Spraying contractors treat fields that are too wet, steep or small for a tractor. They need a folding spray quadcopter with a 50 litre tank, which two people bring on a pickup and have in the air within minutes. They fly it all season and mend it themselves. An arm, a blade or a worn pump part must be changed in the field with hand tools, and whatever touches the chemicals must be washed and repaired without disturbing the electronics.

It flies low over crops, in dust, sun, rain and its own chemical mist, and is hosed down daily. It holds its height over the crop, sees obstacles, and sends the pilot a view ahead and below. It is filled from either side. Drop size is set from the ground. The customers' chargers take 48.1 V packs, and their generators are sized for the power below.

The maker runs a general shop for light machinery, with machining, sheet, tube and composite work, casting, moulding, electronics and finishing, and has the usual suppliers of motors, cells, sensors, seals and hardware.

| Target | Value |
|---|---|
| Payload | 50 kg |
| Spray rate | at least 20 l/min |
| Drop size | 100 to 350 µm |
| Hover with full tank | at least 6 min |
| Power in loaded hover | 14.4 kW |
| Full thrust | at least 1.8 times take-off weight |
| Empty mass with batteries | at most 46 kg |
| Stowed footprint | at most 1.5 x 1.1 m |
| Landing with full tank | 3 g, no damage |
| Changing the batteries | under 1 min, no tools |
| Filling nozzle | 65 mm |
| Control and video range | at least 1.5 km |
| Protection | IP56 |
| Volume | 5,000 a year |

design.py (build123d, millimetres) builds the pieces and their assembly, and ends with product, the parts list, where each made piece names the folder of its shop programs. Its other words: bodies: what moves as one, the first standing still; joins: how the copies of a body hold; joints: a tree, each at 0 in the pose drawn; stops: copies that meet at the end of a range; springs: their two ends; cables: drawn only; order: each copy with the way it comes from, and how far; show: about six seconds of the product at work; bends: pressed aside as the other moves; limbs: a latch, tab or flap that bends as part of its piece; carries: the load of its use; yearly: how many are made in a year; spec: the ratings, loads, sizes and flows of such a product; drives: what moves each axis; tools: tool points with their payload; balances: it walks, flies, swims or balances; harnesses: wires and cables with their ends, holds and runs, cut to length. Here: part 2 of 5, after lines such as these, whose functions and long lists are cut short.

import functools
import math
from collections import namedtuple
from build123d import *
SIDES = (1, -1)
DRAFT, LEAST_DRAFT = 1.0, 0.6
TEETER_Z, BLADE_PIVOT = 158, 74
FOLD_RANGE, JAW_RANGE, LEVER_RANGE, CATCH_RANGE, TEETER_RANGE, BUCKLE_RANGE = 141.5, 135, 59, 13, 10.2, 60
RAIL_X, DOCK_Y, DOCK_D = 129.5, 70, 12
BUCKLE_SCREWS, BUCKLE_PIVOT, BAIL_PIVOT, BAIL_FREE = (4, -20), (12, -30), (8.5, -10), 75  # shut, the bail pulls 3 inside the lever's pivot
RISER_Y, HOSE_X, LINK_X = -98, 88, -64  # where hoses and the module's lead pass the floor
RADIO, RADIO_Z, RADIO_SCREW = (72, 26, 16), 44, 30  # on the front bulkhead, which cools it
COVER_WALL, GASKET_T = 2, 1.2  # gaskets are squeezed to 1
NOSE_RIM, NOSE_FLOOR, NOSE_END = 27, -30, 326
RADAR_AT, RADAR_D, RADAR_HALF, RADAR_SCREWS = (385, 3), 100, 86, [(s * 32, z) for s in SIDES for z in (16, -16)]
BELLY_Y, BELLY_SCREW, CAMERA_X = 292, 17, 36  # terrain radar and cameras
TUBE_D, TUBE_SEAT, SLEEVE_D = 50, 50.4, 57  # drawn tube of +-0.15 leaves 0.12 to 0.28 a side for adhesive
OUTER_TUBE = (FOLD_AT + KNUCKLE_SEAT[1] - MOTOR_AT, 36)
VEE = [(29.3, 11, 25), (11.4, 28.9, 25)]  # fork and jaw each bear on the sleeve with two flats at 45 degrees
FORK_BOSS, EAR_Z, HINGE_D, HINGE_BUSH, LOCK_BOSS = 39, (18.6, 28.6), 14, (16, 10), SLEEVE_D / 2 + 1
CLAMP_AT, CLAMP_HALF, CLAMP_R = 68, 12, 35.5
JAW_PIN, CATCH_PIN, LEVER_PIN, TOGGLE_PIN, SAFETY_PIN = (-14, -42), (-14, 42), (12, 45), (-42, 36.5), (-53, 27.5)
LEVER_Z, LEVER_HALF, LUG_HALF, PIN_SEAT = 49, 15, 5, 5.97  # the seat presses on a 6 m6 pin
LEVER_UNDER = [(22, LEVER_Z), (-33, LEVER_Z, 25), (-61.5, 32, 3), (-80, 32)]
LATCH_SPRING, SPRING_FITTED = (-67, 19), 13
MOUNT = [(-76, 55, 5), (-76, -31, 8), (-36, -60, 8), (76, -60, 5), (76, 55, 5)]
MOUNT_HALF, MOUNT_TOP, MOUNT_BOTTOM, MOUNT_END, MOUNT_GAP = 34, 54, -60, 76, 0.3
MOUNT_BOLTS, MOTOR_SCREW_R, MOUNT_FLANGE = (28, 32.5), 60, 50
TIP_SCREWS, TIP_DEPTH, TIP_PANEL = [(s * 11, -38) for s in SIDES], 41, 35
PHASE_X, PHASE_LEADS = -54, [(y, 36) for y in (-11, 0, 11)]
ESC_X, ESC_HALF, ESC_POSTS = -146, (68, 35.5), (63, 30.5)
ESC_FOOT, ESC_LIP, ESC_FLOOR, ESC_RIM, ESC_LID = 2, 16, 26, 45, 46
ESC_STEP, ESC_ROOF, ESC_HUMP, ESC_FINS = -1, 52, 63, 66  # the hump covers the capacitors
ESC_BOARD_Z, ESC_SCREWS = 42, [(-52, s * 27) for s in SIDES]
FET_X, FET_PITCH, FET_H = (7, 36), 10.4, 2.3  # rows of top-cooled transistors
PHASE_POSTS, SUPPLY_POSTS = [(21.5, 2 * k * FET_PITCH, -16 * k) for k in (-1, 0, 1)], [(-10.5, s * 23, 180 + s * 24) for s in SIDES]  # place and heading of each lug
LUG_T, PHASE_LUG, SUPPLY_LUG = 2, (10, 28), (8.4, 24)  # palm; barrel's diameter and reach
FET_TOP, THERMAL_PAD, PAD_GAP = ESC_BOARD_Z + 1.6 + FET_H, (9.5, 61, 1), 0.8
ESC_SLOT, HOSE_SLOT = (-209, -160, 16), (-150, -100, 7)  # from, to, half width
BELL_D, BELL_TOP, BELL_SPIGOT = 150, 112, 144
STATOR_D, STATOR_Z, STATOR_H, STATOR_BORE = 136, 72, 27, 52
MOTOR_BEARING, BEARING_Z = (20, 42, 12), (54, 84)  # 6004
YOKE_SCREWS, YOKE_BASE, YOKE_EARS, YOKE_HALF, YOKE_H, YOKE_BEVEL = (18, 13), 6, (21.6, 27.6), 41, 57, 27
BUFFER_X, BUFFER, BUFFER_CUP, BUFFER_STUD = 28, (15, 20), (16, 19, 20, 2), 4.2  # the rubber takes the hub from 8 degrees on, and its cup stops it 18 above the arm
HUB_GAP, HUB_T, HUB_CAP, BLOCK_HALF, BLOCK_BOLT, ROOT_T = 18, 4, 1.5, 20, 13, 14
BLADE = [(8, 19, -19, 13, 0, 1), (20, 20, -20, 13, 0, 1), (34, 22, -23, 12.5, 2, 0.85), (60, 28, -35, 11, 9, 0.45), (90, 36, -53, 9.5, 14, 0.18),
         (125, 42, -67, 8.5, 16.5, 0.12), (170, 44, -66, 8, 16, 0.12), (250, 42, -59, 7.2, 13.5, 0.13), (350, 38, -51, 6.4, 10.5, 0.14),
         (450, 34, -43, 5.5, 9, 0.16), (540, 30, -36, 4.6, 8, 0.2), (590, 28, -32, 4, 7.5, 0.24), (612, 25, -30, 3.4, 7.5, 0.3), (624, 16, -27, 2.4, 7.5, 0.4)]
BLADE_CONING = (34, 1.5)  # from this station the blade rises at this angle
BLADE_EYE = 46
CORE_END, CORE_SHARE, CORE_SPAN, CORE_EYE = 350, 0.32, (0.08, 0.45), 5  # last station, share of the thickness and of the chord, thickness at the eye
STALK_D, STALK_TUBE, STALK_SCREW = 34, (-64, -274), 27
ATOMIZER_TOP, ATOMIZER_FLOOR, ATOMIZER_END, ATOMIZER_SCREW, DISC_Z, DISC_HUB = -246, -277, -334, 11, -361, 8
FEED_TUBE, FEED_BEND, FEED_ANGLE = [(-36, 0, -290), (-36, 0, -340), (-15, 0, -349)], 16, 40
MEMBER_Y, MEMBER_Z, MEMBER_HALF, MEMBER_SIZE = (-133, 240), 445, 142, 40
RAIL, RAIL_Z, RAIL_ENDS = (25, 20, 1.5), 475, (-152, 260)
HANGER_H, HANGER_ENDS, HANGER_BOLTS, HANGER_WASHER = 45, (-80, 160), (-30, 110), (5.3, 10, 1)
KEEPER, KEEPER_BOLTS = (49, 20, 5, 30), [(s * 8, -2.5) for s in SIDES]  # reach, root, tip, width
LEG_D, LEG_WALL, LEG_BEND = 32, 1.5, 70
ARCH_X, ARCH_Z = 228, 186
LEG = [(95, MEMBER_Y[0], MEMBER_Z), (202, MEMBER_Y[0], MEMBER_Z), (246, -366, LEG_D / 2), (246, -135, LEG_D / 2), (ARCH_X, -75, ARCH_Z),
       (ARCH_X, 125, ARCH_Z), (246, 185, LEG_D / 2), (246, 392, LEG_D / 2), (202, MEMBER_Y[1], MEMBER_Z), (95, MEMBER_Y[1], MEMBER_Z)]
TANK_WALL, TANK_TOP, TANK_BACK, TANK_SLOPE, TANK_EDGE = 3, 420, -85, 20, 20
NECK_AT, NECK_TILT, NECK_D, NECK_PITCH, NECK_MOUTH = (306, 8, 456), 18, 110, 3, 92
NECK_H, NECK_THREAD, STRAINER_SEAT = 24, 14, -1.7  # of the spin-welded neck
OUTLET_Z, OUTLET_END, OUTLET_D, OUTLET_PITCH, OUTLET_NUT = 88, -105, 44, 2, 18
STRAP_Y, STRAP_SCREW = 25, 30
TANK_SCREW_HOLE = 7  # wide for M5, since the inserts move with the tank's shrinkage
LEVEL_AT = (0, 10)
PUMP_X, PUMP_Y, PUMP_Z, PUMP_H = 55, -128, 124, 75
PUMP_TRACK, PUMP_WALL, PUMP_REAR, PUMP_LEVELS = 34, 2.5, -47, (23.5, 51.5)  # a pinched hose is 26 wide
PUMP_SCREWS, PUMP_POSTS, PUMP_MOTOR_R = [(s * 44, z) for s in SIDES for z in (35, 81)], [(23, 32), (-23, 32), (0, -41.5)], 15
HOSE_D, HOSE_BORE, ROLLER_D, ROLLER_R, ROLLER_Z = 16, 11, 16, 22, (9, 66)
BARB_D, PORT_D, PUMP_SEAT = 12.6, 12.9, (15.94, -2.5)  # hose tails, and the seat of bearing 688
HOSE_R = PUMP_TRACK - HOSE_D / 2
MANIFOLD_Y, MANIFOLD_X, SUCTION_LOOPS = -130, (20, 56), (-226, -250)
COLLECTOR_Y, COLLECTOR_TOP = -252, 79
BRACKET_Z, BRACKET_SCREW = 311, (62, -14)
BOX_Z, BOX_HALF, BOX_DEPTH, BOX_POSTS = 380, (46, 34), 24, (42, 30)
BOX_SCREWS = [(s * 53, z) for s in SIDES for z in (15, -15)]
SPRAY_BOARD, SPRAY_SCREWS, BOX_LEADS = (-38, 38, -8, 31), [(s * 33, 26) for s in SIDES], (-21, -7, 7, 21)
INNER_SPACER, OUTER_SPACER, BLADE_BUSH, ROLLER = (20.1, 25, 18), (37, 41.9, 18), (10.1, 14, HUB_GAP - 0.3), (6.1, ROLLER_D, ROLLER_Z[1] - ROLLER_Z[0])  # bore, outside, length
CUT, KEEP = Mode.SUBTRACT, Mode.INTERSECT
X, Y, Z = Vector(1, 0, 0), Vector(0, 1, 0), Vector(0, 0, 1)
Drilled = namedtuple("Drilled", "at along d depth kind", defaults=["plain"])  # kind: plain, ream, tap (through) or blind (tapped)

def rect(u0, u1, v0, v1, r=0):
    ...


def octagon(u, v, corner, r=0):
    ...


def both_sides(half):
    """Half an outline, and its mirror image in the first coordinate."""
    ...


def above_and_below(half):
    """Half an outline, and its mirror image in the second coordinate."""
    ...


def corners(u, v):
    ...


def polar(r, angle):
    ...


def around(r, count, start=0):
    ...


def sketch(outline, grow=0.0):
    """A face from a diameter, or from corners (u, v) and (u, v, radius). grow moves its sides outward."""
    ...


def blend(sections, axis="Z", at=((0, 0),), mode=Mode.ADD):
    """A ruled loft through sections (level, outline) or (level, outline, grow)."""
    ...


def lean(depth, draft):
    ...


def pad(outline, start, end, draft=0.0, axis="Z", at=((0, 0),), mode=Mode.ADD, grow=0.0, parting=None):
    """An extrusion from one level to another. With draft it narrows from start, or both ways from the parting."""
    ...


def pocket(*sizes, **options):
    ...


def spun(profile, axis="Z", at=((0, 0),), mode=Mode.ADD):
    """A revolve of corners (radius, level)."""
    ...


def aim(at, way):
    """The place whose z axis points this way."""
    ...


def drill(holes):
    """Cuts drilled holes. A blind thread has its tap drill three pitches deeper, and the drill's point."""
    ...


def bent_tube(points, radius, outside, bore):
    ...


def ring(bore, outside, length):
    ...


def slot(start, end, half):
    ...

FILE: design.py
PIN_R, PIN_LENGTH, PIN_GROOVE = HINGE_D / 2 - 0.03, 23.5, (12, -21.85, -20.5)  # groove for E-clip DIN 6799 12
PIN_BLANK = [(0, -PIN_LENGTH), (PIN_R - 0.5, -PIN_LENGTH), (PIN_R, 0.5 - PIN_LENGTH), (PIN_R, 0), (9.5, 0), (9.5, 2), (8.5, 3), (0, 3)]


def make_hinge_pin(grooved=True):
    """A stub pin, so that the cables pass between the two; its head bears on z = 0."""
    d, low, high = PIN_GROOVE
    with BuildPart() as part:
        spun(PIN_BLANK)
        if grooved:
            spun(rect(d / 2, HINGE_D, low, high), mode=CUT)
    return part.part


JAW_HOLES = [Drilled((LUG_HALF, *pin), -X, d, 2 * LUG_HALF + 1, "ream") for pin, d in ((JAW_PIN, 6.05), (LEVER_PIN, PIN_SEAT))]


def make_clamp_jaw(machined=True):
    """The swinging half of the clamp ring, about the ring's middle. The heel at its eye is its open stop, and its shoulder the lever's."""
    both_ways = dict(draft=DRAFT, axis="X", parting=0)
    heel = Vector(JAW_PIN) + Vector(polar(10, JAW_RANGE + 97))
    with BuildPart() as part:
        pad(2 * CLAMP_R - 1, -CLAMP_HALF, CLAMP_HALF, **both_ways)
        pad([(0.6, -50), (50, -50), (50, 50), (6, 50), (6, 10), (0.6, -10)], -13, 13, mode=KEEP, **both_ways)
        pad([(16, -28), (1.5, -31), (1.2, -37, 3), (-19.5, -36.2, 5), (heel.X, heel.Y), (-8, -50), (14, -44, 20), (39.5, -16, 20), (39.5, 37.8, 8),
             (19, 37.8), (18.5, 51.5, 6), (5.5, 51.5, 6), (5, 30)], -LUG_HALF, LUG_HALF, **both_ways)
        pocket(both_sides(above_and_below(VEE[::-1])), -13, 13, -LEAST_DRAFT, "X", parting=0)
        for s in SIDES:
            pocket([(16.5, 33.8, 1), (36, 14, 1), (36, 33.8, 4)], s * LUG_HALF, s * 2, 3, "X")
            pocket([(4, -35.5, 1), (15, -32.5, 20), (24, -26.5, 20), (31.5, -17, 1), (33.5, -18.5, 1), (13, -40, 16), (4, -42.5, 1)], s * LUG_HALF, s * 2.5, 3, "X")
        pad(rect(19.5, 25, 34.5, 37.9), -9, 9, **both_ways)
        if machined:
            drill(JAW_HOLES)
    return part.part


LEVER_HOLES = [Drilled((LEVER_HALF + 1, *pin), -X, d, 2 * LEVER_HALF + 2, "ream") for pin, d in ((LEVER_PIN, 6.05), (TOGGLE_PIN, 10.05), (SAFETY_PIN, 2.98))]
LEVER_TOP = [(-80, 35.5), (-62.5, 35.5, 8), (-34, LEVER_Z + 3.5, 28), (26, LEVER_Z + 3.5)]
LEVER_CHEEK = [(23, 50), (18, 38.5, 5), (6, 38.5, 5), (-8, 42.5, 12), (-26, 39, 12), (-38, 28.5, 6), (-45, 28), (-52, 21, 4), (-59.5, 25, 3), (-60, 34.5), (-33.5, 50, 25)]


def make_latch_lever(machined=True):
    """A channel that pulls the jaw's pin toward its own toggle pin, from where the screw pushes back on the fork's."""
    with BuildPart() as cheeks:
        for x, ends in ((LEVER_HALF - 1.5, (-61, 17)), (LUG_HALF + 1.8, (4, 22.3)), (LUG_HALF + 1.8, (-49.5, -34))):
            pad(rect(-1.6, 1.6, *ends), LEVER_Z + 2, 20, DRAFT, at=both_sides([(x, 0)]))
        pad(LEVER_CHEEK, -20, 20, axis="X", mode=KEEP)
    with BuildPart() as part:
        pad([(26, LEVER_Z), *LEVER_UNDER[1:], *LEVER_TOP], -20, 20, axis="X")
        pad([(-16, -78, 10), (16, -78, 10), (16, 23, 5), (-16, 23, 5)], 20, 56, DRAFT, mode=KEEP)
        add(cheeks.part)
        pad(4, 33, 29.5, 5, at=[(0, LATCH_SPRING[0])])
        for ends in ((-36, -10), (4.5, 30)):  # window over the screw, and notch for the jaw
            pocket(rect(-LUG_HALF - 0.05, LUG_HALF + 0.05, *ends, 1), 44, 56, -DRAFT)
        if machined:
            drill(LEVER_HOLES)
    return part.part


def make_safety_catch():
    """The red trigger under the lever's tail. It hooks under the fork's tooth; its heel rests on the lever's roof."""
    both_ways = dict(draft=DRAFT, axis="X", parting=0)
    y, z = LATCH_SPRING
    with BuildPart() as part:
        pad([(-37.7, -3.4), (-40.5, -10.5, 1), (-46, -7.5, 2), (-53.5, 19.5, 2), (-60, 15.5), (-60, z), (-56, 27), (-52, 37.6), (-48.9, 37), (-49.8, 26), (-42, -5.3)], -3, 3, **both_ways)
        pad(7, -11.8, 11.8, at=[SAFETY_PIN], **both_ways)
        pad([(-58, 15.5), (-72, 15.5, 4), (-77, 12.5, 1), (-78.5, 15, 1), (-73, z, 4), (-58, z)], -8.5, 8.5, **both_ways)
        pad(4, z - 1, z + 2.5, at=[(0, y)])
        pocket(3.2, -12, 12, -LEAST_DRAFT, "X", at=[SAFETY_PIN], parting=0)
    return part.part


# ---------------------------------------------------------------- Arm tip
def mount_holes(side):
    """Motor screws, the stalk's screw and the tip cover's."""
    return [*(Drilled((x, y, MOUNT_TOP), -Z, 6.6, 5) for x, y in around(MOTOR_SCREW_R, 4, 45) if y * side > 0),
            Drilled((0, side * STALK_SCREW, MOUNT_BOTTOM), Z, 4, 7, "tap"), Drilled((MOUNT_END, side * TIP_SCREWS[0][0], TIP_SCREWS[0][1]), -X, 4, 7, "tap")]


def mount_notches(side, mode=CUT):
    """Openings in the rim: tube, phase leads, the shaft's retainer and the stalk's lead."""
    half = lambda u0, u1, deep: [(u0 - 0.5, -side), (u1 + 0.5, -side), (u1, side * deep, 3), (u0, side * deep, 3)]
    return [*pad(TUBE_D, -110, OUTER_TUBE[1] + 1, axis="X", mode=mode), *pad([(v, u, *r) for u, v, *r in half(29, 47, 16)], -110, -70, axis="X", mode=mode),
            *pad(half(PHASE_X - 11, PHASE_X + 9, 16), 48, 90, mode=mode), *pad(36, 46, 90, mode=mode), *pad(16, -90, -50, mode=mode)]


def make_motor_mount(side, machined=True):
    """One of the two shells that the cross bolts draw onto the tube."""
    inner, outer = side * MOUNT_GAP, side * MOUNT_HALF
    room = [(-73.8, MOUNT_FLANGE + 1.5, 3), (-73.8, -30, 6), (-35, -57.8, 6), (73.8, -57.8, 3), (73.8, MOUNT_FLANGE + 1.5, 3)]
    inward = dict(start=outer - side, end=inner, draft=LEAST_DRAFT, axis="Y")
    with BuildPart() as part:
        pad(MOUNT, inner, outer, LEAST_DRAFT, "Y")
        blend([(side * 33, rect(-53, 53, MOUNT_FLANGE, 54.6)), (side * 50, rect(-50, 50, MOUNT_FLANGE + 0.2, 54.4))], "Y")
        pocket(room, inner, outer - 2 * side, LEAST_DRAFT, "Y")
        pad(rect(-1.4, 1.4, -59, 53), at=[(s * MOUNT_BOLTS[0], 0) for s in SIDES], **inward)
        pad(12.5, at=corners(*MOUNT_BOLTS), **inward)
        pad(rect(-6, 6, -59, -54), **{**inward, "end": side * 20})
        pad(rect(70, 75, -6, 6), at=[(0, TIP_SCREWS[0][1])], **inward)
        pocket(6.6, outer, inner, -LEAST_DRAFT, "Y", at=corners(*MOUNT_BOLTS))
        mount_notches(side)
        pad(6.2, outer - side, side * 22.5, DRAFT, "Y")  # keys the tube
        if machined:
            pocket(rect(-80, 80, -60, 60), MOUNT_TOP, 60)
            drill(mount_holes(side))
    return part.part


TIP_OUTLINE = both_sides([(31, -61, 20), (36, 62, 14)])
TIP_RECESS = both_sides([(18, -47, 8), (20, 36, 8)])


@functools.cache
def tip_form(inset):
    with BuildPart() as part:
        blend([(0, TIP_OUTLINE, -inset), (TIP_DEPTH - 6 - 0.4 * inset, TIP_OUTLINE, -1.5 - inset), (TIP_DEPTH - inset, TIP_OUTLINE, -6.5 - 0.5 * inset)], "X")
        pocket(TIP_RECESS, TIP_PANEL - inset, TIP_DEPTH + 1, -8, "X", grow=inset)
    return part.part


def make_tip_cover():
    with BuildPart() as part:
        add(tip_form(0))
        add(tip_form(COVER_WALL), mode=CUT)
        pad(8.4, TIP_PANEL - 1, 0, LEAST_DRAFT, "X", at=TIP_SCREWS)
        pocket(4.4, TIP_PANEL, 0, -LEAST_DRAFT, "X", at=TIP_SCREWS)
        pocket(rect(-2, 2, -28, 30, 1.5), TIP_PANEL - 3, TIP_PANEL, axis="X", at=[(s * 13, 0) for s in SIDES])
    return part.part


ESC_PLAN = rect(-ESC_HALF[0], ESC_HALF[0], -ESC_HALF[1], ESC_HALF[1], 5)
PHASE_NOTCH = both_sides([(18.5, 28.5, 3), (19.5, ESC_RIM)])
LENS, LAMP_X = rect(-67, -52, -26, 26, 4), -61


def make_controller_tray():
    """A box on a saddle, about the controller's middle on the tube's axis. Its five posts carry the lugs, and the board on them."""
    upright, posts, at_slot = dict(draft=LEAST_DRAFT, parting=ESC_FLOOR), [p[:2] for p in PHASE_POSTS + SUPPLY_POSTS], [(-ESC_X, 0)]
    with BuildPart() as part:
        pad(ESC_PLAN, ESC_FOOT, ESC_RIM, **upright)
        pocket(ESC_PLAN, ESC_FLOOR + 1.5, ESC_RIM, -LEAST_DRAFT, grow=-2.2)
        pocket(ESC_PLAN, ESC_FLOOR - 0.5, ESC_FOOT, -LEAST_DRAFT, grow=-2.2)
        pad(8.4, ESC_FOOT, ESC_RIM, at=corners(*ESC_POSTS), **upright)
        pad(6.2, ESC_FLOOR + 1, ESC_BOARD_Z, LEAST_DRAFT, at=ESC_SCREWS)
        pad(11, ESC_FLOOR + 1, ESC_BOARD_Z - LUG_T, LEAST_DRAFT, at=posts)
        pad(slot(*ESC_SLOT), ESC_FLOOR, ESC_LIP - 1, DRAFT, at=at_slot, grow=2)  # the bed for the sealant
        pocket(3, ESC_FOOT, ESC_RIM, -LEAST_DRAFT, at=corners(*ESC_POSTS), parting=ESC_FLOOR)
        pocket(2.3, ESC_FLOOR + 1.5, ESC_BOARD_Z, at=ESC_SCREWS)
        pocket(6.05, ESC_BOARD_Z - LUG_T, ESC_FLOOR + 3, LEAST_DRAFT, at=posts)
        pocket(TUBE_D, -70, 70, axis="X")
        pad(slot(*ESC_SLOT), ESC_FLOOR, ESC_LIP, DRAFT, at=at_slot, grow=-0.2)  # a lip that keeps the leads off the tube's edge
        pocket(TUBE_D - 4, -70, 70, axis="X")
        pocket(slot(*ESC_SLOT), ESC_LIP, ESC_FLOOR + 2, -DRAFT, at=at_slot, grow=-1.6, parting=ESC_FLOOR)
        pocket(PHASE_NOTCH, 64, 70, axis="X")
    return part.part


def lid_form(inset, mode=Mode.ADD):
    hump = rect(-ESC_HALF[0], ESC_STEP, -ESC_HALF[1], ESC_HALF[1], 5)
    return [solid for plan, top in ((ESC_PLAN, ESC_ROOF), (hump, ESC_HUMP)) for solid in pad(plan, ESC_LID, top - inset, 1.5, grow=-inset, mode=mode)]


LID_SCREWS = [(x, y, ESC_ROOF if x > 0 else ESC_HUMP) for x, y in corners(*ESC_POSTS)]


def make_controller_lid():
    """The heat sink: fins above, and two bars below that reach down to the transistors. In the rotor's wash their 60 W warm it by 30 K."""
    with BuildPart() as part:
        lid_form(0)
        lid_form(1.8, CUT)
        pad(rect(-5, 5, -31.2, 31.2, 1), ESC_ROOF - 1, FET_TOP + PAD_GAP, 2, at=[(x, 0) for x in FET_X])
        pad(rect(-1.2, 1.2, -33, 33), ESC_ROOF - 0.5, ESC_HUMP, 2.5, at=[(3.5 + 5.8 * k, 0) for k in range(10)])
        pad(rect(-1, 1, -32, 32), ESC_HUMP - 0.5, ESC_FINS, 3, at=[(-48 + 6 * k, 0) for k in range(8)])
        for x, y, top in LID_SCREWS:
            pad(8.6, top - 1, ESC_LID, DRAFT, at=[(x, y)])
            pocket(4.4, top, ESC_LID, -DRAFT, at=[(x, y)])
        pocket(rect(-3, 3, -18, 18, 2), ESC_HUMP - 2, ESC_HUMP, at=[(LAMP_X, 0)])
    return part.part


def make_gasket(outline, opening, screw, places):
    with BuildPart() as part:
        with BuildSketch():
            add(sketch(outline))
            add(sketch(opening), mode=CUT)
            with Locations(places):
                Circle(screw / 2, mode=CUT)
        extrude(amount=GASKET_T)
    return part.part


def make_controller_gasket():
    return make_gasket(ESC_PLAN, both_sides(above_and_below([(58, 32.7), (58, 26, 2), (65.2, 24)])), 4.4, corners(*ESC_POSTS))


def make_phase_seal():
    with BuildPart() as part:
        with BuildSketch():
            add(sketch(PHASE_NOTCH, 0.3))
            with Locations(PHASE_LEADS):
                Circle(4.35, mode=CUT)
        extrude(amount=3)
    return part.part


def make_lamp_lens():
    with BuildPart() as part:
        pad(LENS, 0, 9, 6)
        pocket(LENS, 0, 7.2, 6, grow=-1.8)
    return part.part


BASE_HOLES = [Drilled((x, y, MOUNT_TOP), Z, 6, 10, "tap") for x, y in around(MOTOR_SCREW_R, 4, 45)]
TOWER_TOP = BEARING_Z[1] + MOTOR_BEARING[2]


def make_motor_base(machined=True):
    seat, tower = MOTOR_BEARING[1] / 2, STATOR_BORE / 2
    low, mouth, roof, foot, crown = (MOUNT_TOP, seat, seat, tower, tower) if machined else (MOUNT_TOP - 0.5, seat - 0.3, seat - 0.8, tower + 0.6, tower + 0.3)
    stock = 0 if machined else 0.4
    with BuildPart() as part:
        spun([(mouth, low), (73, low), (72.7, 64.5), (70.8, 64.5), (70.5, 56.5, 1), (27.6, 56.5, 1), (27.3, STATOR_Z + stock), (foot, STATOR_Z + stock),
              (crown, TOWER_TOP + 3), (18, TOWER_TOP + 3), (18.1, TOWER_TOP - stock), (roof, TOWER_TOP - stock)])
        pad(rect(27, 71.5, -1.4, 1.4), 56, 62, 2, at=[Rot(0, 0, 45 + 90 * k) for k in range(4)])
        pad(13, 56, 63, 2, at=around(MOTOR_SCREW_R, 4, 45))
        pocket(4.4, 53, 64, DRAFT, at=around(MOTOR_SCREW_R, 4, 45))
        pocket(rect(PHASE_X - 11, PHASE_X + 9, -16, 16, 4), 53, 58, -2, at=[Rot(0, 0, a) for a in (0, 180)])
        pocket(both_sides([(25, 40, 3), (29, 61, 3), (10, 67.5, 20)]), 53, 58, -2, at=[Rot(0, 0, a) for a in (0, 180)])  # cooling air comes in beside the mount
        if machined:
            drill(BASE_HOLES)
    return part.part


BELL_HOLES = [Drilled((x, y, BELL_TOP), -Z, 5, 11, "tap") for x, y in corners(*YOKE_SCREWS)]
BELL_RIM, BELL_LIP = 107, 101
BELL_VENTS = [Rot(0, 0, 15 + 30 * k) for k in range(12)]  # over the windings


def make_motor_bell(machined=True):
    stock = 0 if machined else 0.4
    spigot, bore = BELL_SPIGOT / 2 - 0.02, MOTOR_BEARING[0] / 2 - 0.01
    with BuildPart() as part:
        spun([(bore - stock, TOWER_TOP - stock), (13.3, TOWER_TOP - stock), (14.5, BELL_TOP - 3, 1), (69, BELL_TOP - 2, 1), (69.4, BELL_LIP), (spigot + 0.7 * stock, BELL_LIP),
              (spigot + stock, BELL_RIM - stock), (BELL_D / 2, BELL_RIM - stock), (BELL_D / 2 - 0.1, BELL_TOP - 2), (BELL_D / 2 - 2.1 - stock, BELL_TOP + stock), (bore - 1.6 * stock, BELL_TOP + stock)])
        pad(rect(13, 70, -1.3, 1.3), BELL_TOP - 1, 106, 2, at=[Rot(0, 0, 60 * k) for k in range(6)])  # ribs and vanes fling the air out of the vents
        pad(rect(46, 70, -1, 1), BELL_TOP - 1, 106, 2, at=[Rot(0, 0, 30 + 60 * k) for k in range(6)])
        pocket(rect(57, 67, -11, 11, 3), BELL_TOP - 4, BELL_TOP + 1, -3, at=BELL_VENTS, parting=BELL_TOP - 1)
        pad(11, BELL_TOP - 1, 102, 2, at=corners(*YOKE_SCREWS))
        pocket(3.8, 101, BELL_TOP - 2, DRAFT, at=corners(*YOKE_SCREWS))
        if machined:
            drill(BELL_HOLES)
    return part.part


SHAFT_END, SHAFT_FLANGE, SHAFT_D, SHAFT_TAP = MOUNT_TOP + 0.5, (27.8, 3), 20.01, 18


def make_motor_shaft():
    r, (flange, thick) = SHAFT_D / 2, SHAFT_FLANGE
    with BuildPart() as part:
        spun([(0, SHAFT_END), (r - 0.5, SHAFT_END), (r, SHAFT_END + 0.5), (r, BELL_TOP), (flange / 2, BELL_TOP), (flange / 2, BELL_TOP + thick), (0, BELL_TOP + thick)])
        drill([Drilled((0, 0, SHAFT_END), Z, 8, SHAFT_TAP, "blind")])
    return part.part


YOKE_SECTION = both_sides([(YOKE_EARS[1], 0), (YOKE_EARS[1], YOKE_H - 1), (YOKE_EARS[1] - 1, YOKE_H), (YOKE_EARS[0] + 1, YOKE_H), (YOKE_EARS[0], YOKE_H - 1),
                           (YOKE_EARS[0], YOKE_BASE + 2), (YOKE_EARS[0] - 2, YOKE_BASE)])
YOKE_HOLES = [Drilled((0, 0, YOKE_BASE), -Z, 28, 7), Drilled((0, YOKE_EARS[1], TEETER_Z - BELL_TOP), -Y, 8.05, 2 * YOKE_EARS[1] + 1, "ream"), *(Drilled((x, y, YOKE_BASE), -Z, 5.5, 7) for x, y in corners(*YOKE_SCREWS)),
              *(Drilled((s * BUFFER_X, 0, YOKE_BASE), -Z, 4, 7, "tap") for s in SIDES)]


def make_teeter_yoke():
    with BuildPart() as part:
        pad(YOKE_SECTION, -YOKE_HALF, YOKE_HALF, axis="X")
        pad(both_sides([(YOKE_HALF, 0), (YOKE_HALF - lean(YOKE_H, YOKE_BEVEL), YOKE_H)]), -30, 30, axis="Y", mode=KEEP)
        drill(YOKE_HOLES)
    return part.part


BLOCK_HOLES = [Drilled((0, BLOCK_HALF, 0), -Y, 10, 2 * BLOCK_HALF + 1, "ream"), *(Drilled((s * BLOCK_BOLT, 0, HUB_GAP / 2), -Z, 5.5, HUB_GAP + 1) for s in SIDES)]


def make_teeter_block():
    with BuildPart() as part:
        Box(2 * BLOCK_HALF, 2 * BLOCK_HALF, HUB_GAP)
        drill(BLOCK_HOLES)
    return part.part


HUB_HOLES = [Drilled((s * BLADE_PIVOT, 0, HUB_T), -Z, 10, HUB_T + 1, "ream") for s in SIDES]


def make_hub_plate(machined=True):
    with BuildPart() as part:
        with BuildSketch() as outline:
            Rectangle(2 * BLADE_PIVOT, 30)
            Rectangle(2 * BLOCK_HALF, 2 * BLOCK_HALF - 1)
            with Locations(both_sides([(BLADE_PIVOT, 0)])):
                Circle(21)
            fillet([v for v in outline.vertices() if abs(v.Y) > 1], 2)
            with Locations(both_sides([(BLADE_PIVOT, 0)])):
                Circle(4.5, mode=CUT)
            with Locations(both_sides([(BLOCK_BOLT, 0)])):
                Circle(2.75, mode=CUT)
            with Locations(both_sides([(47, 0)])):
                SlotOverall(13, 9, mode=CUT)
        extrude(amount=HUB_T)
        if machined:
            drill(HUB_HOLES)
    return part.part


def make_hub_cap():
    with BuildPart() as part:
        with BuildSketch():
            add(sketch(octagon(BLOCK_HALF, BLOCK_HALF - 1, 9, 2)))
            with Locations(both_sides([(BLOCK_BOLT, 0)])):
                Circle(2.75, mode=CUT)
        extrude(amount=HUB_CAP)
    return part.part


def make_buffer_cup():
    bore, outside, high, floor = BUFFER_CUP
    with BuildPart() as part:
        pad(outside, 0, high)
        pocket(bore, floor, high)
        pocket(BUFFER_STUD, 0, floor)
    return part.part


def blade_height(row, y, side):
    """Height of the upper face (side 1), the lower (-1) or the camber line (0) of a section."""
    x, lead, trail, thick, pitch, land = row
    u = min(max((lead - y) / (lead - trail), 0), 1)
    camber = (1 - land) * 0.26 * (lead - trail) * u * (1 - u) + lean(max(x - BLADE_CONING[0], 0), BLADE_CONING[1])
    return y * math.tan(math.radians(pitch)) + camber + side * thick / 2 * (land + (1 - land) * 3.1 * math.sqrt(u) * (1 - u) ** 1.5)


def aerofoil(row, hand, share=1, span=(0, 1)):
    """A blade's section, or a share of its thickness over a span of its chord."""
    x, lead, trail = row[:3]
    across = [lead + (trail - lead) * (span[0] + (span[1] - span[0]) * (1 - math.cos(math.pi * k / 8)) / 2) for k in range(9)]
    upper, lower = ([Vector(x, hand * y, blade_height(row, y, s * share)) for y in across[::s]] for s in SIDES)
    nose, tail = (Vector(x, hand * (y + s * 0.3), blade_height(row, y, 0)) for y, s in ((across[0], 1), (across[-1], -1)))
    steps = [0, 0.06, 0.17, 0.32, 0.5, 0.68, 0.84, 0.95, 1]
    return Wire([Edge.make_line(nose, upper[0]), Edge.make_spline(upper, parameters=steps), Edge.make_line(upper[-1], tail),
                 Edge.make_line(tail, lower[0]), Edge.make_spline(lower, parameters=steps), Edge.make_line(lower[-1], nose)])


BLADE_HOLES = [Drilled((0, 0, 20), -Z, BLADE_BUSH[1] + 0.25, 28)]


def make_blade_core(hand, machined=True):
    """The first shot of the thick inner half, so that the solid blade freezes without voids. The mould holds it by its eye and on retracting pins"""
    with BuildPart() as part:
        add(Solid.make_loft([aerofoil(row, hand, CORE_SHARE, (CORE_SPAN[0], CORE_SPAN[1] + min(2 * row[5], 1) * (1 - sum(CORE_SPAN)))) for row in BLADE if row[0] <= CORE_END], ruled=True))
        pad(BLADE_EYE - 8, -CORE_EYE / 2, CORE_EYE / 2, 2, at=[Rot(0, 0, 180)], parting=0.3)
        if machined:
            drill(BLADE_HOLES)
    return part.part


def blade_form(hand):
    with BuildPart() as part:
        add(Solid.make_loft([aerofoil(row, hand) for row in BLADE]))
        pad(BLADE_EYE, -ROOT_T / 2, ROOT_T / 2, 2, at=[Rot(0, 0, 180)], parting=0.3)
        drill(BLADE_HOLES)
    return part.part


def make_blade(hand):
    """hand 1 turns anticlockwise seen from above. The solid sections are thickest at a quarter of the chord: it would flutter at 2,750 rpm and diverge at 3,200."""
    with BuildPart() as part:
        add(blade_form(hand))
        add(make_blade_core(hand), mode=CUT)
    return part.part


# ---------------------------------------------------------------- Spray stalk
def make_stalk_head():
    top, seat, r = MOUNT_BOTTOM, STALK_TUBE[0], STALK_D / 2
    with BuildPart() as part:
        pad(rect(-24, 24, -33, 33, 14), seat, top)
        spun([(r + 0.05, seat), (r + 3.4, seat), (r + 2.6, top - 45), (r + 0.5, top - 45)])
        blend([(top - 2, rect(r + 1.5, 27, -1.2, 1.2)), (top - 42, rect(r + 1.5, r + 3.2, -0.7, 0.7))], at=[Rot(0, 0, 45 + 90 * k) for k in range(4)])
        pocket(16, seat, top)
        pocket(4.5, seat, top, at=[(0, s * STALK_SCREW) for s in SIDES])
    return part.part


def make_atomizer_housing():
    top, floor, end, r, feed = ATOMIZER_TOP, ATOMIZER_FLOOR, ATOMIZER_END, STALK_D / 2, FEED_TUBE[0][0]
    with BuildPart() as part:
        spun([(r + 0.35, top), (r + 2.6, top), (r + 3.2, floor), (25, floor - 26), (26, end + 6), (25.9, end), (23.5, end), (22.6, floor - 26), (r + 0.9, floor), (5, floor), (5, STALK_TUBE[1]), (r + 0.05, STALK_TUBE[1])])
        pad(14, end + 6, end + 26, DRAFT, at=[(feed, 0)])
        pad(rect(feed + 5, -24, -1.5, 1.5), end + 6, end + 26, DRAFT)
        pocket(8.05, end + 6, end + 27, -LEAST_DRAFT, at=[(feed, 0)])
        pocket(3.4, floor, STALK_TUBE[1], at=[(0, s * ATOMIZER_SCREW) for s in SIDES])
    return part.part


def make_spray_disc():
    with BuildPart() as part:
        spun([(0, 0), (35, 0), (35, 2), (5.7, 2, 1), (5.4, DISC_HUB), (0, DISC_HUB)])
        pad([(24, -0.5), (34.5, -0.8), (34.5, 0.8), (24, 0.5)], 1.5, 4.5, at=[Rot(0, 0, 10 * k) for k in range(36)])
        with BuildSketch():
            Circle(2.55)
            with Locations((3.05, 0)):
                Rectangle(2, 6, mode=CUT)  # the shaft's flat
        extrude(amount=DISC_HUB, mode=CUT)
    return part.part


# ---------------------------------------------------------------- Spray module: frame and tank
MEMBER_BORE = octagon(LEG_D / 2 + 0.1, LEG_D / 2 + 0.1, 9.4)
MEMBER_SECTION = both_sides(above_and_below([(9, MEMBER_SIZE / 2), (19, 10), (19, 7), (18.2, 6), (19, 5)]))  # with two grooves in each side
LINK_SOCKET, LINK_SCREWS, LINK_ANGLE = (20, -138, 402), (36, 45), (30, 38, 2)  # the module's socket lies in the open, under the rear member
MEMBER_HOLES = [*(Drilled((s * RAIL_X, 0, MEMBER_SIZE / 2), -Z, 6.2, MEMBER_SIZE + 1) for s in SIDES), *(Drilled((x, 0, -MEMBER_SIZE / 2), Z, 4, 5, "tap") for x in LINK_SCREWS)]
RAIL_HOLES = [*(Drilled((0, y, RAIL[1] / 2), -Z, 6.6, RAIL[1] + 1) for y in (*MEMBER_Y, DOCK_Y, -DOCK_Y)), *(Drilled((0, y, RAIL[1] / 2), -Z, TANK_SCREW_HOLE, RAIL[1] + 1) for y in HANGER_BOLTS),
              *(Drilled((RAIL[0] / 2, *p), -X, 5.5, RAIL[0] + 1) for p in KEEPER_BOLTS)]
HANGER_HOLES = [*(Drilled((0, y, HANGER_H / 2), -Z, TANK_SCREW_HOLE, HANGER_H + 1) for y in HANGER_BOLTS), *(Drilled((0, s * DOCK_Y, HANGER_H / 2), -Z, 13, 3) for s in SIDES)]
KEEPER_HOLES = [Drilled((0, y, RAIL[1] / 2 - z), X, 5, 12, "blind") for y, z in KEEPER_BOLTS]
KEEPER_SECTION = [(0, 0), (KEEPER[0], 0), (KEEPER[0], KEEPER[2] + 2.5), (45.2, KEEPER[2] + 2.5), (45.2, KEEPER[2]), (39, KEEPER[2]), (17, KEEPER[1]), (0, KEEPER[1])]
HANGER_MITRE = 25


def make_cross_member():
    with BuildPart() as part:
        pad(MEMBER_SECTION, -MEMBER_HALF, MEMBER_HALF, axis="X")
        pocket(MEMBER_BORE, -MEMBER_HALF, MEMBER_HALF, axis="X")
        drill(MEMBER_HOLES)
    return part.part


LINK_DROP = MEMBER_Z - MEMBER_SIZE / 2 - LINK_SOCKET[2]
LINK_HOLES = [Drilled((0, 0, -LINK_DROP), X, 16.5, 3), *(Drilled((x - LINK_SOCKET[0], MEMBER_Y[0] - LINK_SOCKET[1], 0), -Z, 4.5, 3) for x in LINK_SCREWS)]
LINK_SECTION = [(0, 0), (0, -LINK_ANGLE[1]), (LINK_ANGLE[2], -LINK_ANGLE[1]), (LINK_ANGLE[2], -LINK_ANGLE[2]), (LINK_ANGLE[0], -LINK_ANGLE[2]), (LINK_ANGLE[0], 0)]


def make_socket_bracket():
    with BuildPart() as part:
        pad(LINK_SECTION, -LINK_ANGLE[0] / 2, LINK_ANGLE[0] / 2, axis="Y")
        drill(LINK_HOLES)
    return part.part


RAIL_SECTION = rect(-RAIL[0] / 2, RAIL[0] / 2, -RAIL[1] / 2, RAIL[1] / 2)
RAIL_CELLS = [rect(*x, *z) for x in ((-11, -5.2), (-3.6, 3.6), (5.2, 11)) for z in ((-8.5, -4), (-1, 8.5))]  # the webs between them bear the bolts


def make_rail():
    with BuildPart() as part:
        pad(RAIL_SECTION, *RAIL_ENDS, axis="Y")
        for cell in RAIL_CELLS:
            pocket(cell, *RAIL_ENDS, axis="Y")
        drill(RAIL_HOLES)
    return part.part

def make_tank_hanger():
    (wide, _, wall), high, ends = RAIL, HANGER_H, HANGER_ENDS
    section, slant = rect(-wide / 2, wide / 2, -high / 2, high / 2), lean(high / 2, HANGER_MITRE)
    with BuildPart() as part:
        pad([(ends[0] + slant, -high / 2), (ends[1] - slant, -high / 2), (ends[1] + slant, high / 2), (ends[0] - slant, high / 2)], -wide / 2, wide / 2, axis="X")
        pocket(section, ends[0] - 20, ends[1] + 20, axis="Y", grow=-wall)
        drill(HANGER_HOLES)
    return part.part


def make_keeper():
    """The wedge behind whose lip a buckle hooks, drawn upside down."""
    with BuildPart() as part:
        pad(KEEPER_SECTION, -KEEPER[3] / 2, KEEPER[3] / 2, axis="Y")
        drill(KEEPER_HOLES)
    return part.part


DOCK_PIN = [(4, 14), (DOCK_D / 2, 8), (DOCK_D / 2, 2), (9, 2), (9, 0)]


def make_dock_pin():
    with BuildPart() as part:
        spun([(3, 14), *DOCK_PIN, (3, 0)])
    return part.part


def leg_points(side):
    return [(side * x, y, z) for x, y, z in LEG]


def leg_holes(side):
    return [Drilled((side * RAIL_X, y, MEMBER_Z + LEG_D / 2), -Z, 6.2, LEG_D + 1) for y in MEMBER_Y]


def make_leg(side):
    with BuildPart() as part:
        add(bent_tube(leg_points(side), LEG_BEND, LEG_D, LEG_D - 2 * LEG_WALL))
        drill(leg_holes(side))
    return part.part


NECKS = [Pos(s * NECK_AT[0], *NECK_AT[1:]) * Rot(0, s * NECK_TILT, 0) for s in SIDES]
NECK_SEATS = [neck * Pos(0, 0, -NECK_H) for neck in NECKS]
OUTLET = Pos(0, OUTLET_END, OUTLET_Z) * Rot(90, 0, 0)
CRADLES = [Pos(s * ARCH_X, STRAP_Y, ARCH_Z) * Rot(0, -s * TANK_SLOPE, 0) for s in SIDES]  # on each arch, z toward the tank's floor
WALL_INSERTS = [*((s * PUMP_X + x, PUMP_Z + z) for s in SIDES for x, z in PUMP_SCREWS), *both_sides([(BRACKET_SCREW[0], BRACKET_Z + BRACKET_SCREW[1])]), *((x, BOX_Z + z) for x, z in BOX_SCREWS)]
INSERT_D, INSERT_DEPTH, INSERT_NOSE = 10, 13, 3  # blind pockets, moulded over pins: the wall stays shut behind them
INSERT_GRIP = 0.08  # the inserts are pressed in hot after moulding, since the rotational mould holds none
INSERTS = [*(aim((x, TANK_BACK, z), -Y) for x, z in WALL_INSERTS), *(Pos(s * RAIL_X, y, TANK_TOP) for s in SIDES for y in HANGER_BOLTS),
           *(c * Pos(s * STRAP_SCREW, 0, LEG_D / 2) * Rot(180, 0, 0) for c in CRADLES for s in SIDES)]
TANK_HOLES = [Drilled((*LEVEL_AT, TANK_TOP), -Z, 24, 5), Drilled((0, TANK_BACK, OUTLET_Z), Y, 25, 5)]


def creases(solid):
    """The edges at which two faces meet at an angle."""
    normals = {}
    for face in solid.faces():
        for edge in face.edges():
            normals.setdefault(edge, []).append(face.normal_at(edge @ 0.5))
    return [edge for edge, pair in normals.items() if pair[0].get_angle(pair[-1]) > 5]


def tank_form(inset):
    """The tank's outside, or with an inset its room: two lobes, the recess for the pumps, sump and necks."""
    floor = lambda x: ARCH_Z + LEG_D / 2 / math.cos(math.radians(TANK_SLOPE)) + (x - ARCH_X) * math.tan(math.radians(TANK_SLOPE))
    neck, boss = NECK_D / 2 + 5 - inset, INSERT_D / 2 + inset
    mouth = [(boss + inset, 1), (boss + inset, -inset), (boss, -inset, inset / 2)] if inset else [(boss, 1)]
    with BuildPart() as sump:
        pad(both_sides([(104, 52), (132, 220)]), -200, 200, axis="Y", grow=-inset)
        pad([(-108, 52), (45, 52), (150, 220), (-108, 220)], -200, 200, axis="X", grow=-inset, mode=KEEP)
        fillet(sump.edges(), 12 - inset)
    with BuildPart() as part:
        pad(both_sides([(150, floor(150)), (352, floor(352)), (352, 362), (285, TANK_TOP)]), -300, 300, axis="Y", grow=-inset)
        pad(both_sides([(312, -141), (356, -85), (356, 165), (306, 222)]), 100, 500, grow=-inset, mode=KEEP)
        pad([(-150, 100), (230, 100), (230, 365), (180, 430), (-104, 430), (-150, 360)], -400, 400, axis="X", grow=-inset, mode=KEEP)
        fillet(part.edges(), TANK_EDGE - inset)
        add(sump.part)
        spun([(0, -inset), (neck, -inset, 6 - inset), (neck, -61), (0, -61)], at=NECK_SEATS)
        fillet(creases(part.part), 4 + inset)
        pocket(both_sides([(158, -150), (122, TANK_BACK, 10)]), 0, 500, grow=inset)
        fillet(creases(part.part), 6 - inset)
        spun([(0, 1), *mouth, (boss, -INSERT_DEPTH - inset, INSERT_NOSE + inset), (0, -INSERT_DEPTH - inset)], at=INSERTS, mode=CUT)
    return part.part


def make_tank_insert():
    r = (INSERT_D + INSERT_GRIP) / 2
    with BuildPart() as part:
        spun([(0, -11), (2.5, -11), (2.5, 0), (r, 0), (r, -INSERT_DEPTH, INSERT_NOSE), (0, -INSERT_DEPTH)])  # without its barbed knurl
    return part.part


def make_tank():
    with BuildPart() as part:
        add(tank_form(0))
        add(tank_form(TANK_WALL), mode=CUT)
        pocket(NECK_MOUTH, -5, 1, at=NECK_SEATS)
        drill(TANK_HOLES)
    return part.part


def make_filler_neck(machined=True):
    """Its thread is chased after moulding"""
    r, foot = NECK_D / 2, NECK_D / 2 + lean(NECK_H, LEAST_DRAFT)
    turned = [(r, -NECK_THREAD), (r + lean(NECK_THREAD, LEAST_DRAFT), -NECK_THREAD)] if machined else []
    with BuildPart() as part:
        spun([(r - 4.2, 0), (r - 2.2, 0), (r - 1.9, -3), (r, -4.1), *turned, (foot, -NECK_H), (r - 4.03, -NECK_H),
              (r - 4.25, STRAINER_SEAT - 2), (NECK_MOUTH / 2, STRAINER_SEAT - 2), (NECK_MOUTH / 2, STRAINER_SEAT), (r - 4.25, STRAINER_SEAT)])
    return part.part


def minor(d, pitch):
    return d - 1.08 * pitch


def screw_cap(thread, pitch, outside, deep, grips, machined):
    """A cap whose sealing face is z = 0: skirt, crown and grip ribs. Its thread is chased after moulding"""
    r, core = thread / 2, minor(thread, pitch) / 2
    bore = [(core, 0), (core, -1.5 * pitch), (r, -1.5 * pitch), (r, -deep)] if machined else [(core - lean(deep, LEAST_DRAFT), 0), (core, -deep)]
    spun([(0, 0), *bore, (r + 3, -deep), (r + 2.75, 2.5, 2), (0, 2.5)])
    pad(rect(r + 1, outside / 2, -0.04 * thread, 0.04 * thread, 0.8), -deep, 0.4, DRAFT, at=[Rot(0, 0, 360 * k / grips) for k in range(grips)])


CAP_SEAT, CAP_DEPTH, CAP_SEAL = 1.6, 15.4, (NECK_MOUTH, minor(NECK_D, NECK_PITCH) + 0.6, 2)
FLANGE_SEAT, OUTLET_FLANGE = 2, (41, 2.5)


def make_filler_cap(machined=True):
    with BuildPart() as part:
        screw_cap(NECK_D, NECK_PITCH, 119, CAP_DEPTH, 8, machined)
        spun([(44, 2), (47, 2), (46.6, 4.5), (44.4, 4.5)])
        spun([(11, 2), (14, 2), (13.4, 7), (11.6, 7)])
        pocket(6, -1, 3)
        pocket(3, -1, 3, at=around(6.8, 4))  # air comes in past the umbrella valve
    return part.part


def make_outlet_cap(machined=True):
    """A union nut: it turns on the flange, so the filter comes out with the hoses left on."""
    with BuildPart() as part:
        screw_cap(OUTLET_D, OUTLET_PITCH, 54, OUTLET_NUT, 12, machined)
        pocket(24, -1, 3)
    return part.part


def make_outlet_flange():
    with BuildPart() as part:
        pad(OUTLET_FLANGE[0], 0, OUTLET_FLANGE[1])
        pad(23, 2, 8, DRAFT)
        pocket(17.95, -1, 11, -LEAST_DRAFT)
    return part.part


def make_strainer():
    r = NECK_MOUTH / 2 - 0.4
    with BuildPart() as part:
        spun([(50.3, 0), (50.3, 1.5), (r - 1.3, 1.5), (r - 7.3, -48.7), (0, -48.7), (0, -50), (r - 6, -50), (r, 0)])
        for k in range(-5, 6):
            half = round(math.sqrt(35 ** 2 - (6 * k) ** 2))
            pocket(rect(2, half, -1, 1), -51, -48, at=[(0, 6 * k), (-half - 2, 6 * k)])
    return part.part


# ---------------------------------------------------------------- Pumps and plumbing
PUMP_ROOM = [(-PUMP_TRACK, PUMP_REAR + PUMP_WALL + 0.6, 1), (PUMP_TRACK, PUMP_REAR + PUMP_WALL + 0.6, 1), (PUMP_TRACK, PUMP_TRACK, PUMP_TRACK - 0.1), (-PUMP_TRACK, PUMP_TRACK, PUMP_TRACK - 0.1)]
PUMP_FACE, PUMP_PILOT = TANK_BACK - PUMP_Y, PUMP_H - 18
PUMP_PORTS = [(s * HOSE_R, z) for s in SIDES for z in PUMP_LEVELS]


def make_pump_housing(machined=True):
    """The head, about its rotor's axis. Track and rollers leave 4.2 to 4.5 for the hose's two walls of 2.5."""
    seat, floor = PUMP_SEAT[0] / 2 - (0 if machined else 0.25), PUMP_SEAT[1]
    with BuildPart() as part:
        pad(PUMP_ROOM, PUMP_H, 0, LEAST_DRAFT, grow=PUMP_WALL + 0.8)
        pad(rect(-PUMP_TRACK - 1, PUMP_TRACK + 1, PUMP_REAR - 2, PUMP_REAR + 2), PUMP_H, 0, LEAST_DRAFT)
        pad(rect(-51, 51, PUMP_FACE - 3.4, PUMP_FACE + 2), 27, 89, LEAST_DRAFT, parting=PUMP_H)
        pad(rect(-1.5, 1.5, 2.5, PUMP_FACE - 33), PUMP_H, 27, LEAST_DRAFT, at=PUMP_POSTS[:2])
        spun([(0, 0), (4, 0), (4.8, PUMP_H), (0, PUMP_H)], at=PUMP_POSTS[:2])
        pad(rect(-60, 60, PUMP_REAR, PUMP_FACE), -1, 91, mode=KEEP)
        pocket(PUMP_ROOM, PUMP_WALL, PUMP_H, -LEAST_DRAFT)
        blend([(PUMP_H - 4, PUMP_ROOM, 0.5), (PUMP_H, PUMP_ROOM, 1.6)], mode=CUT)  # lead-in for the hoses
        pad(9.2, 1, PUMP_H, LEAST_DRAFT, at=PUMP_POSTS[2:])
        spun([(0, 0), (2.7, 0), (2.1, PUMP_PILOT), (1.51, PUMP_PILOT), (1.7, PUMP_H), (0, PUMP_H)], at=PUMP_POSTS, mode=CUT)
        pad(21, 1, -5.5, DRAFT)
        spun([(0, -3.5), (6.5, -3.5), (6.5, floor), (seat, floor), (seat, seat - 6), (8.5, PUMP_WALL), (0, PUMP_WALL)], mode=CUT)
        pocket(PORT_D, PUMP_REAR, PUMP_REAR + 4, axis="Y", at=PUMP_PORTS)
        pocket(TANK_SCREW_HOLE, PUMP_FACE - 4, PUMP_FACE, axis="Y", at=PUMP_SCREWS)
    return part.part


def make_pump_lid():
    with BuildPart() as part:
        pad(PUMP_ROOM, 0, 3, grow=PUMP_WALL + 0.6)
        pad(10, 0, 3, at=PUMP_POSTS[:2])
        pocket(4.5, 0, 3, at=PUMP_POSTS)
        pocket(3.4, 0, 3, at=around(PUMP_MOTOR_R, 3, 90))
        pocket(20.2, 0, 3)
    return part.part


def make_roller_carrier():
    """One cheek of the rotor, drawn with its inner face on z = 0. Its blind holes keep the pins in."""
    with BuildPart() as part:
        pad(2 * ROLLER_R + 11, 0, -3.5, DRAFT)
        pad(10, -3, -5.3, 3, at=around(ROLLER_R, 4, 45))
        pad(15, -1, 8, DRAFT)
        pocket(rect(-4.05, 4.05, -4.05, 4.05), -4, 8)
        pocket(5.95, -3.8, 0, at=around(ROLLER_R, 4, 45))
    return part.part


def spigot(start, end, at=((0, 0),)):
    """A barbed hose tail along y."""
    way, r = (1 if end > start else -1), HOSE_BORE / 2
    spun([(0, start), (r + 0.2, start), (r + 0.2, end - 4.3 * way), (BARB_D / 2, end - 4 * way), (r - 0.3, end), (0, end)], "Y", at)


COUPLING_END, COUPLING_BORE, TAIL_BORE = 16, 7.8, 7.6


def make_hose_coupling():
    with BuildPart() as part:
        spun([(0, -2), (5, -2), (8, -1.8), (8, -0.2), (BARB_D / 2, 0), (BARB_D / 2, 2.4), (5, 3), (0, 3)], "Y")
        for s in SIDES:
            spigot(0, s * COUPLING_END)
        pocket(COUPLING_BORE, -COUPLING_END, COUPLING_END, -LEAST_DRAFT, "Y", parting=0)
    return part.part


MANIFOLD_BORE, COLLECTOR_BORE = [(0, -65), (5.9, -65), (7.3, 70), (0, 70)], [(0, 10.5), (5.2, 10.5), (5.8, COLLECTOR_TOP), (0, COLLECTOR_TOP)]
MANIFOLD_TAILS, COLLECTOR_TAILS, TAIL_END = [(s * x, 0) for s in SIDES for x in MANIFOLD_X], [(0, z) for z in PUMP_LEVELS], 26
MANIFOLD_STEM = OUTLET_END - 3 - MANIFOLD_Y
COLLECTOR_HOLES = [Drilled((0, 0, COLLECTOR_TOP), -Z, 12, 11, "ream")]


def make_manifold():
    with BuildPart() as part:
        spun([(0, -68), (8.2, -68, 2), (9.7, 70), (0, 70)], "X")
        spigot(-4, -TAIL_END, MANIFOLD_TAILS)
        spun([(0, 0), (9.2, 0), (8.95, MANIFOLD_STEM), (0, MANIFOLD_STEM)], "Y")
        spun(MANIFOLD_BORE, "X", mode=CUT)
        pocket(TAIL_BORE, -3, -TAIL_END - 1, -LEAST_DRAFT, "Y", at=MANIFOLD_TAILS)
        pocket(12, 2, MANIFOLD_STEM + 1, -DRAFT, "Y")
    return part.part


def make_collector(machined=True):
    with BuildPart() as part:
        spun([(0, 8), (7.8, 8, 2), (8.6, COLLECTOR_TOP), (0, COLLECTOR_TOP)])
        for z in (12, 36, 62, 68, 74):
            spun([(7, z - 0.4), (11, z), (11, z + 1.6), (7, z + 2)])
        spigot(3, TAIL_END, COLLECTOR_TAILS)
        spun(COLLECTOR_BORE, mode=CUT)
        pocket(TAIL_BORE, 2, TAIL_END + 1, -LEAST_DRAFT, "Y", at=COLLECTOR_TAILS)
        if machined:
            drill([h._replace(depth=h.depth + 0.3 * h.d) for h in COLLECTOR_HOLES])  # with the drill's run-out
    return part.part


def make_hose_bracket():
    """Its back is y = 0 and its top z = 0."""
    eyes = [(s * HOSE_X, RISER_Y - TANK_BACK) for s in SIDES]
    with BuildPart() as part:
        blend([(0, rect(-99, 99, -3.2, 0)), (-20, rect(-98, 98, -2.9, 0)), (-30, rect(-30, 30, -2.7, 0))])
        pad(both_sides([(99, -1), (99, -24, 9), (76, -24, 8), (72, -7, 4)]), -3, 0)
        pocket(14, -3, 0, at=eyes)
        pocket(TANK_SCREW_HOLE, -4, 0, axis="Y", at=both_sides([BRACKET_SCREW]))
    return part.part


BOX_PLAN = rect(-BOX_HALF[0], BOX_HALF[0], -BOX_HALF[1], BOX_HALF[1], 4)
BOX_NOTCH, BOX_BOARD_Z = both_sides([(34, 6), (35, BOX_DEPTH)]), 7
BOX_CABLES = list(zip(BOX_LEADS, (12.8, 12.8, 12.8, 14.5), (5.6, 5.6, 5.6, 6.9)))  # holes for level sensor, pumps and feed


def make_spray_box():
    """Drawn lying on its back; its y is the aircraft's z."""
    with BuildPart() as part:
        pad(BOX_PLAN, 0, BOX_DEPTH, LEAST_DRAFT)
        pad(rect(-60, 60, -23, 23, 5), 0, 2.5)
        pocket(BOX_PLAN, 2, BOX_DEPTH, -LEAST_DRAFT, grow=-2.5)
        pad(6.4, 1, BOX_DEPTH, LEAST_DRAFT, at=corners(*BOX_POSTS))
        pad(6.2, 1, BOX_BOARD_Z, DRAFT, at=SPRAY_SCREWS)
        pad(rect(-1, 1, -8, -4), 1, BOX_BOARD_Z, DRAFT, at=[(x, 0) for x in (-36, 0, 36)])
        pocket(2.35, BOX_DEPTH, 4, LEAST_DRAFT, at=corners(*BOX_POSTS))
        pocket(1.8, 1.2, BOX_BOARD_Z, at=SPRAY_SCREWS)
        pocket(TANK_SCREW_HOLE, 0, 3, at=BOX_SCREWS)
        pocket(BOX_NOTCH, -BOX_HALF[1] - 1, -BOX_HALF[1] + 3, axis="Y")
    return part.part


def make_spray_box_lid():
    with BuildPart() as part:
        pad(BOX_PLAN, 0, 2.5, grow=-0.25)
        pad(both_sides([(18, -46, 2), (18, -40), (30, -40, 2), (30, 24, 4)]), 0, 3.2, DRAFT)  # its skirt shields the leads
        pocket(3.2, 0, 3, at=corners(*BOX_POSTS))
    return part.part


def make_box_gasket():
    return make_gasket(BOX_PLAN, octagon(BOX_HALF[0] - 3.5, BOX_HALF[1] - 3.5, 6), 3, corners(*BOX_POSTS))


def make_lead_seal():
    with BuildPart() as part:
        with BuildSketch():
            add(sketch(BOX_NOTCH, 0.5))
            for x, z, d in BOX_CABLES:
                with Locations((x, z)):
                    Circle(d / 2, mode=CUT)
        extrude(amount=3)
    return part.part


# ---------------------------------------------------------------- Bought parts
def make_screw(name):
    standard, size = name.split()
    d, length = map(float, size.lstrip("M").split("x"))
    with BuildPart() as part:
        if standard == "ISO4762":
            r, high, key = {3: 2.75, 4: 3.5, 5: 4.25, 6: 5, 8: 6.5}[d], d, {3: 2.5, 4: 3, 5: 4, 6: 5, 8: 6}[d]
            head, point = [(r, 0), (r, 0.9 * high), (r - 0.1 * d, high)], (0.4 * d, 0.5)
        elif standard == "ISO7380":
            r, high, key = {3: 2.85, 4: 3.8, 5: 4.75, 6: 5.25, 8: 7}[d], 0.55 * d, {3: 2, 4: 2.5, 5: 3, 6: 4, 8: 5}[d]
            head, point = [(r, 0), (r, 0.15 * high), (0.85 * r, 0.5 * high), (0.42 * d, high)], (0.4 * d, 0.5)
        else:
            r, high, key = 0.95 * d, 0.83 * d, 0.7 * d
            head, point = [(r, 0), (r, 0.58 * high), (0.65 * r, high)], (0.1 * d, 0.8 * d)
        spun([(0, -length), (point[0], -length), (d / 2, point[1] - length), (d / 2, 0), *head, (0, high)])
        with BuildSketch(Plane.XY.offset(high)):
            RegularPolygon(key / 2, 6, major_radius=False)
        extrude(amount=-0.55 * high, mode=CUT)
    return part.part


SHOULDER_SCREWS = {6: (10, 4.5, 5, 9.5), 8: (13, 5.5, 6, 11), 10: (16, 7, 8, 13)}  # by shoulder: head and its height, thread and its length


def make_shoulder_screw(d, length):
    head, high, size, threaded = SHOULDER_SCREWS[d]
    with BuildPart() as part:
        add(make_turned((head, 0, high), (d - 0.03, -length, 0), (size, -length - threaded, -length)))
        pocket(around(0.29 * d, 6), 0.4 * high, high)
    return part.part


def make_hexagon_screw(d, length, flats, high):
    with BuildPart() as part:
        with BuildSketch():
            RegularPolygon(flats / 2, 6, major_radius=False)
        extrude(amount=high)
        pad(d, -length, 0)
    return part.part


def make_terminal_screw():
    with BuildPart() as part:
        add(Pos(0, 0, 1) * make_screw("ISO7380 M5x12"))
        pad(10, 0, 1)
    return part.part


def make_cross_dowel():
    with BuildPart() as part:
        pad(9.98, -17.5, 17.5, axis="X")
        pocket(5, -6, 6)
    return part.part


def make_lug(barrel, reach):
    """A crimped tubular lug. Its palm's top is z = 0, and its barrel lies 1 lower, along +x."""
    with BuildPart() as part:
        pad(rect(-5.5, 9, -5.5, 5.5, 3), -LUG_T, 0)
        blend([(7, rect(-3.5, 3.5, -LUG_T, 0)), (13, rect(-2.5, 2.5, -barrel, -2.5))], "X")
        pad(barrel, 13, reach, axis="X", at=[(0, -1 - barrel / 2)])
        pocket(5.3, -LUG_T, 0)
    return part.part


def make_nut(d, flats, high, collar=0):
    with BuildPart() as part:
        with BuildSketch():
            RegularPolygon(flats / 2, 6, major_radius=False)
        extrude(amount=high)
        if collar:
            pad(0.94 * flats, high, collar, 20)
        pocket(d, 0, high + collar)
    return part.part


def make_e_clip(groove, outside, thick):
    """DIN 6799, open toward +x."""
    with BuildPart() as part:
        add(ring(groove, outside, thick))
        pocket(rect(0, outside, -0.43 * groove, 0.43 * groove), 0, thick)
    return part.part


def make_turned(*steps):
    """A round bought part: each step is a diameter and its two levels."""
    with BuildPart() as part:
        for d, start, end in steps:
            pad(abs(d), start, end, mode=Mode.ADD if d > 0 else CUT)
    return part.part


def make_stator():
    low, high = STATOR_Z, STATOR_Z + STATOR_H
    slots = [Rot(0, 0, 10 * k) for k in range(36)]
    with BuildPart() as part:
        spun([(STATOR_BORE / 2 + 0.02, low), (47, low), (47, high), (41, high), (41, low + 4), (29, low + 4), (29, high), (STATOR_BORE / 2 + 0.02, high)])
        pad(above_and_below([(STATOR_D / 2 - 0.2, 4.8), (66, 4.8), (65, 2.2), (46, 2.2)]), low, high, at=slots)
        pad(above_and_below([(64, 5), (48, 3.8)]), low - 4, high + 4, at=slots)
    return part.part


def make_magnet_ring():
    with BuildPart() as part:
        pad(BELL_D, 65.5, BELL_RIM)
        pocket(BELL_SPIGOT, 65.5, BELL_RIM)
        pad(rect(STATOR_D / 2 + 0.5, BELL_SPIGOT / 2 + 0.2, -4.3, 4.3), STATOR_Z, STATOR_Z + STATOR_H, at=[Rot(0, 0, 360 * k / 42) for k in range(42)])
    return part.part


def make_saddle(d, screw, foot, hole):
    """A two-hole pipe saddle under a tube along y; its feet lie at this height above the tube's axis."""
    r = d / 2
    with BuildPart() as part:
        pad(both_sides([(r + 1.5, -r - 1.5, r + 1.4), (r + 1.5, foot - 1.5), (screw + 6, foot - 1.5), (screw + 6, foot)]), -5.5, 5.5, axis="Y")
        pocket(both_sides([(r, -r, r - 0.1), (r, foot + 1)]), -6, 6, axis="Y")
        pocket(hole, foot - 2, foot, at=both_sides([(screw, 0)]))
    return part.part


def make_radar():
    back = NOSE_END - RADAR_AT[0]
    with BuildPart() as part:
        r = RADAR_D / 2
        spun(above_and_below([(0, RADAR_HALF - 2), (r - 12, RADAR_HALF - 2), (r - 10, RADAR_HALF), (r + 1, RADAR_HALF, 4), (r + 1, RADAR_HALF - 14), (r, RADAR_HALF - 15)]), "X")
        pad(rect(-50, 50, -30, 22, 6), back, -20, axis="Y")
        drill([Drilled((x, back, z - RADAR_AT[1]), Y, 4, 10) for x, z in RADAR_SCREWS])
    return part.part


def make_belly_unit(half, deep, lens=None):
    """Terrain radar or camera, hanging from z = 0; lens: the way it looks."""
    with BuildPart() as part:
        pad(rect(-half, half, -24, 24, 4), 0, -deep, 2)
        if lens:
            spun([(0, 0), (8, 0), (8, 7), (6, 7), (6, 6), (0, 6.5)], at=[aim((0, 22, -deep / 2) if lens.Y else (0, 0, 1 - deep), lens)])
        pocket(3, -7, 0, at=[(0, s * BELLY_SCREW) for s in SIDES])
    return part.part


def make_link_radio():
    wide, high, deep = RADIO
    with BuildPart() as part:
        pad(rect(-wide / 2, wide / 2, -high / 2, high / 2, 2), 0, deep, axis="Y")
        pocket(3, 0, 7, axis="Y", at=both_sides([(RADIO_SCREW, 0)]))
    return part.part


def make_buckle_base():
    x, z = BUCKLE_PIVOT
    with BuildPart() as part:
        pad(rect(-13, 13, -42, 16, 3), 0, 2, axis="X")
        pad([(1, z - 9), (x + 3.5, z - 4, 3), (x + 3.5, z + 4, 3), (1, z + 7)], 8.8, 10.8, axis="Y", at=[Pos(), Pos(0, -19.6, 0)])
        pad(4, -13, 13, axis="Y", at=[BUCKLE_PIVOT])
        pocket(4.5, 0, 2, axis="X", at=[(0, z) for z in BUCKLE_SCREWS])
    return part.part
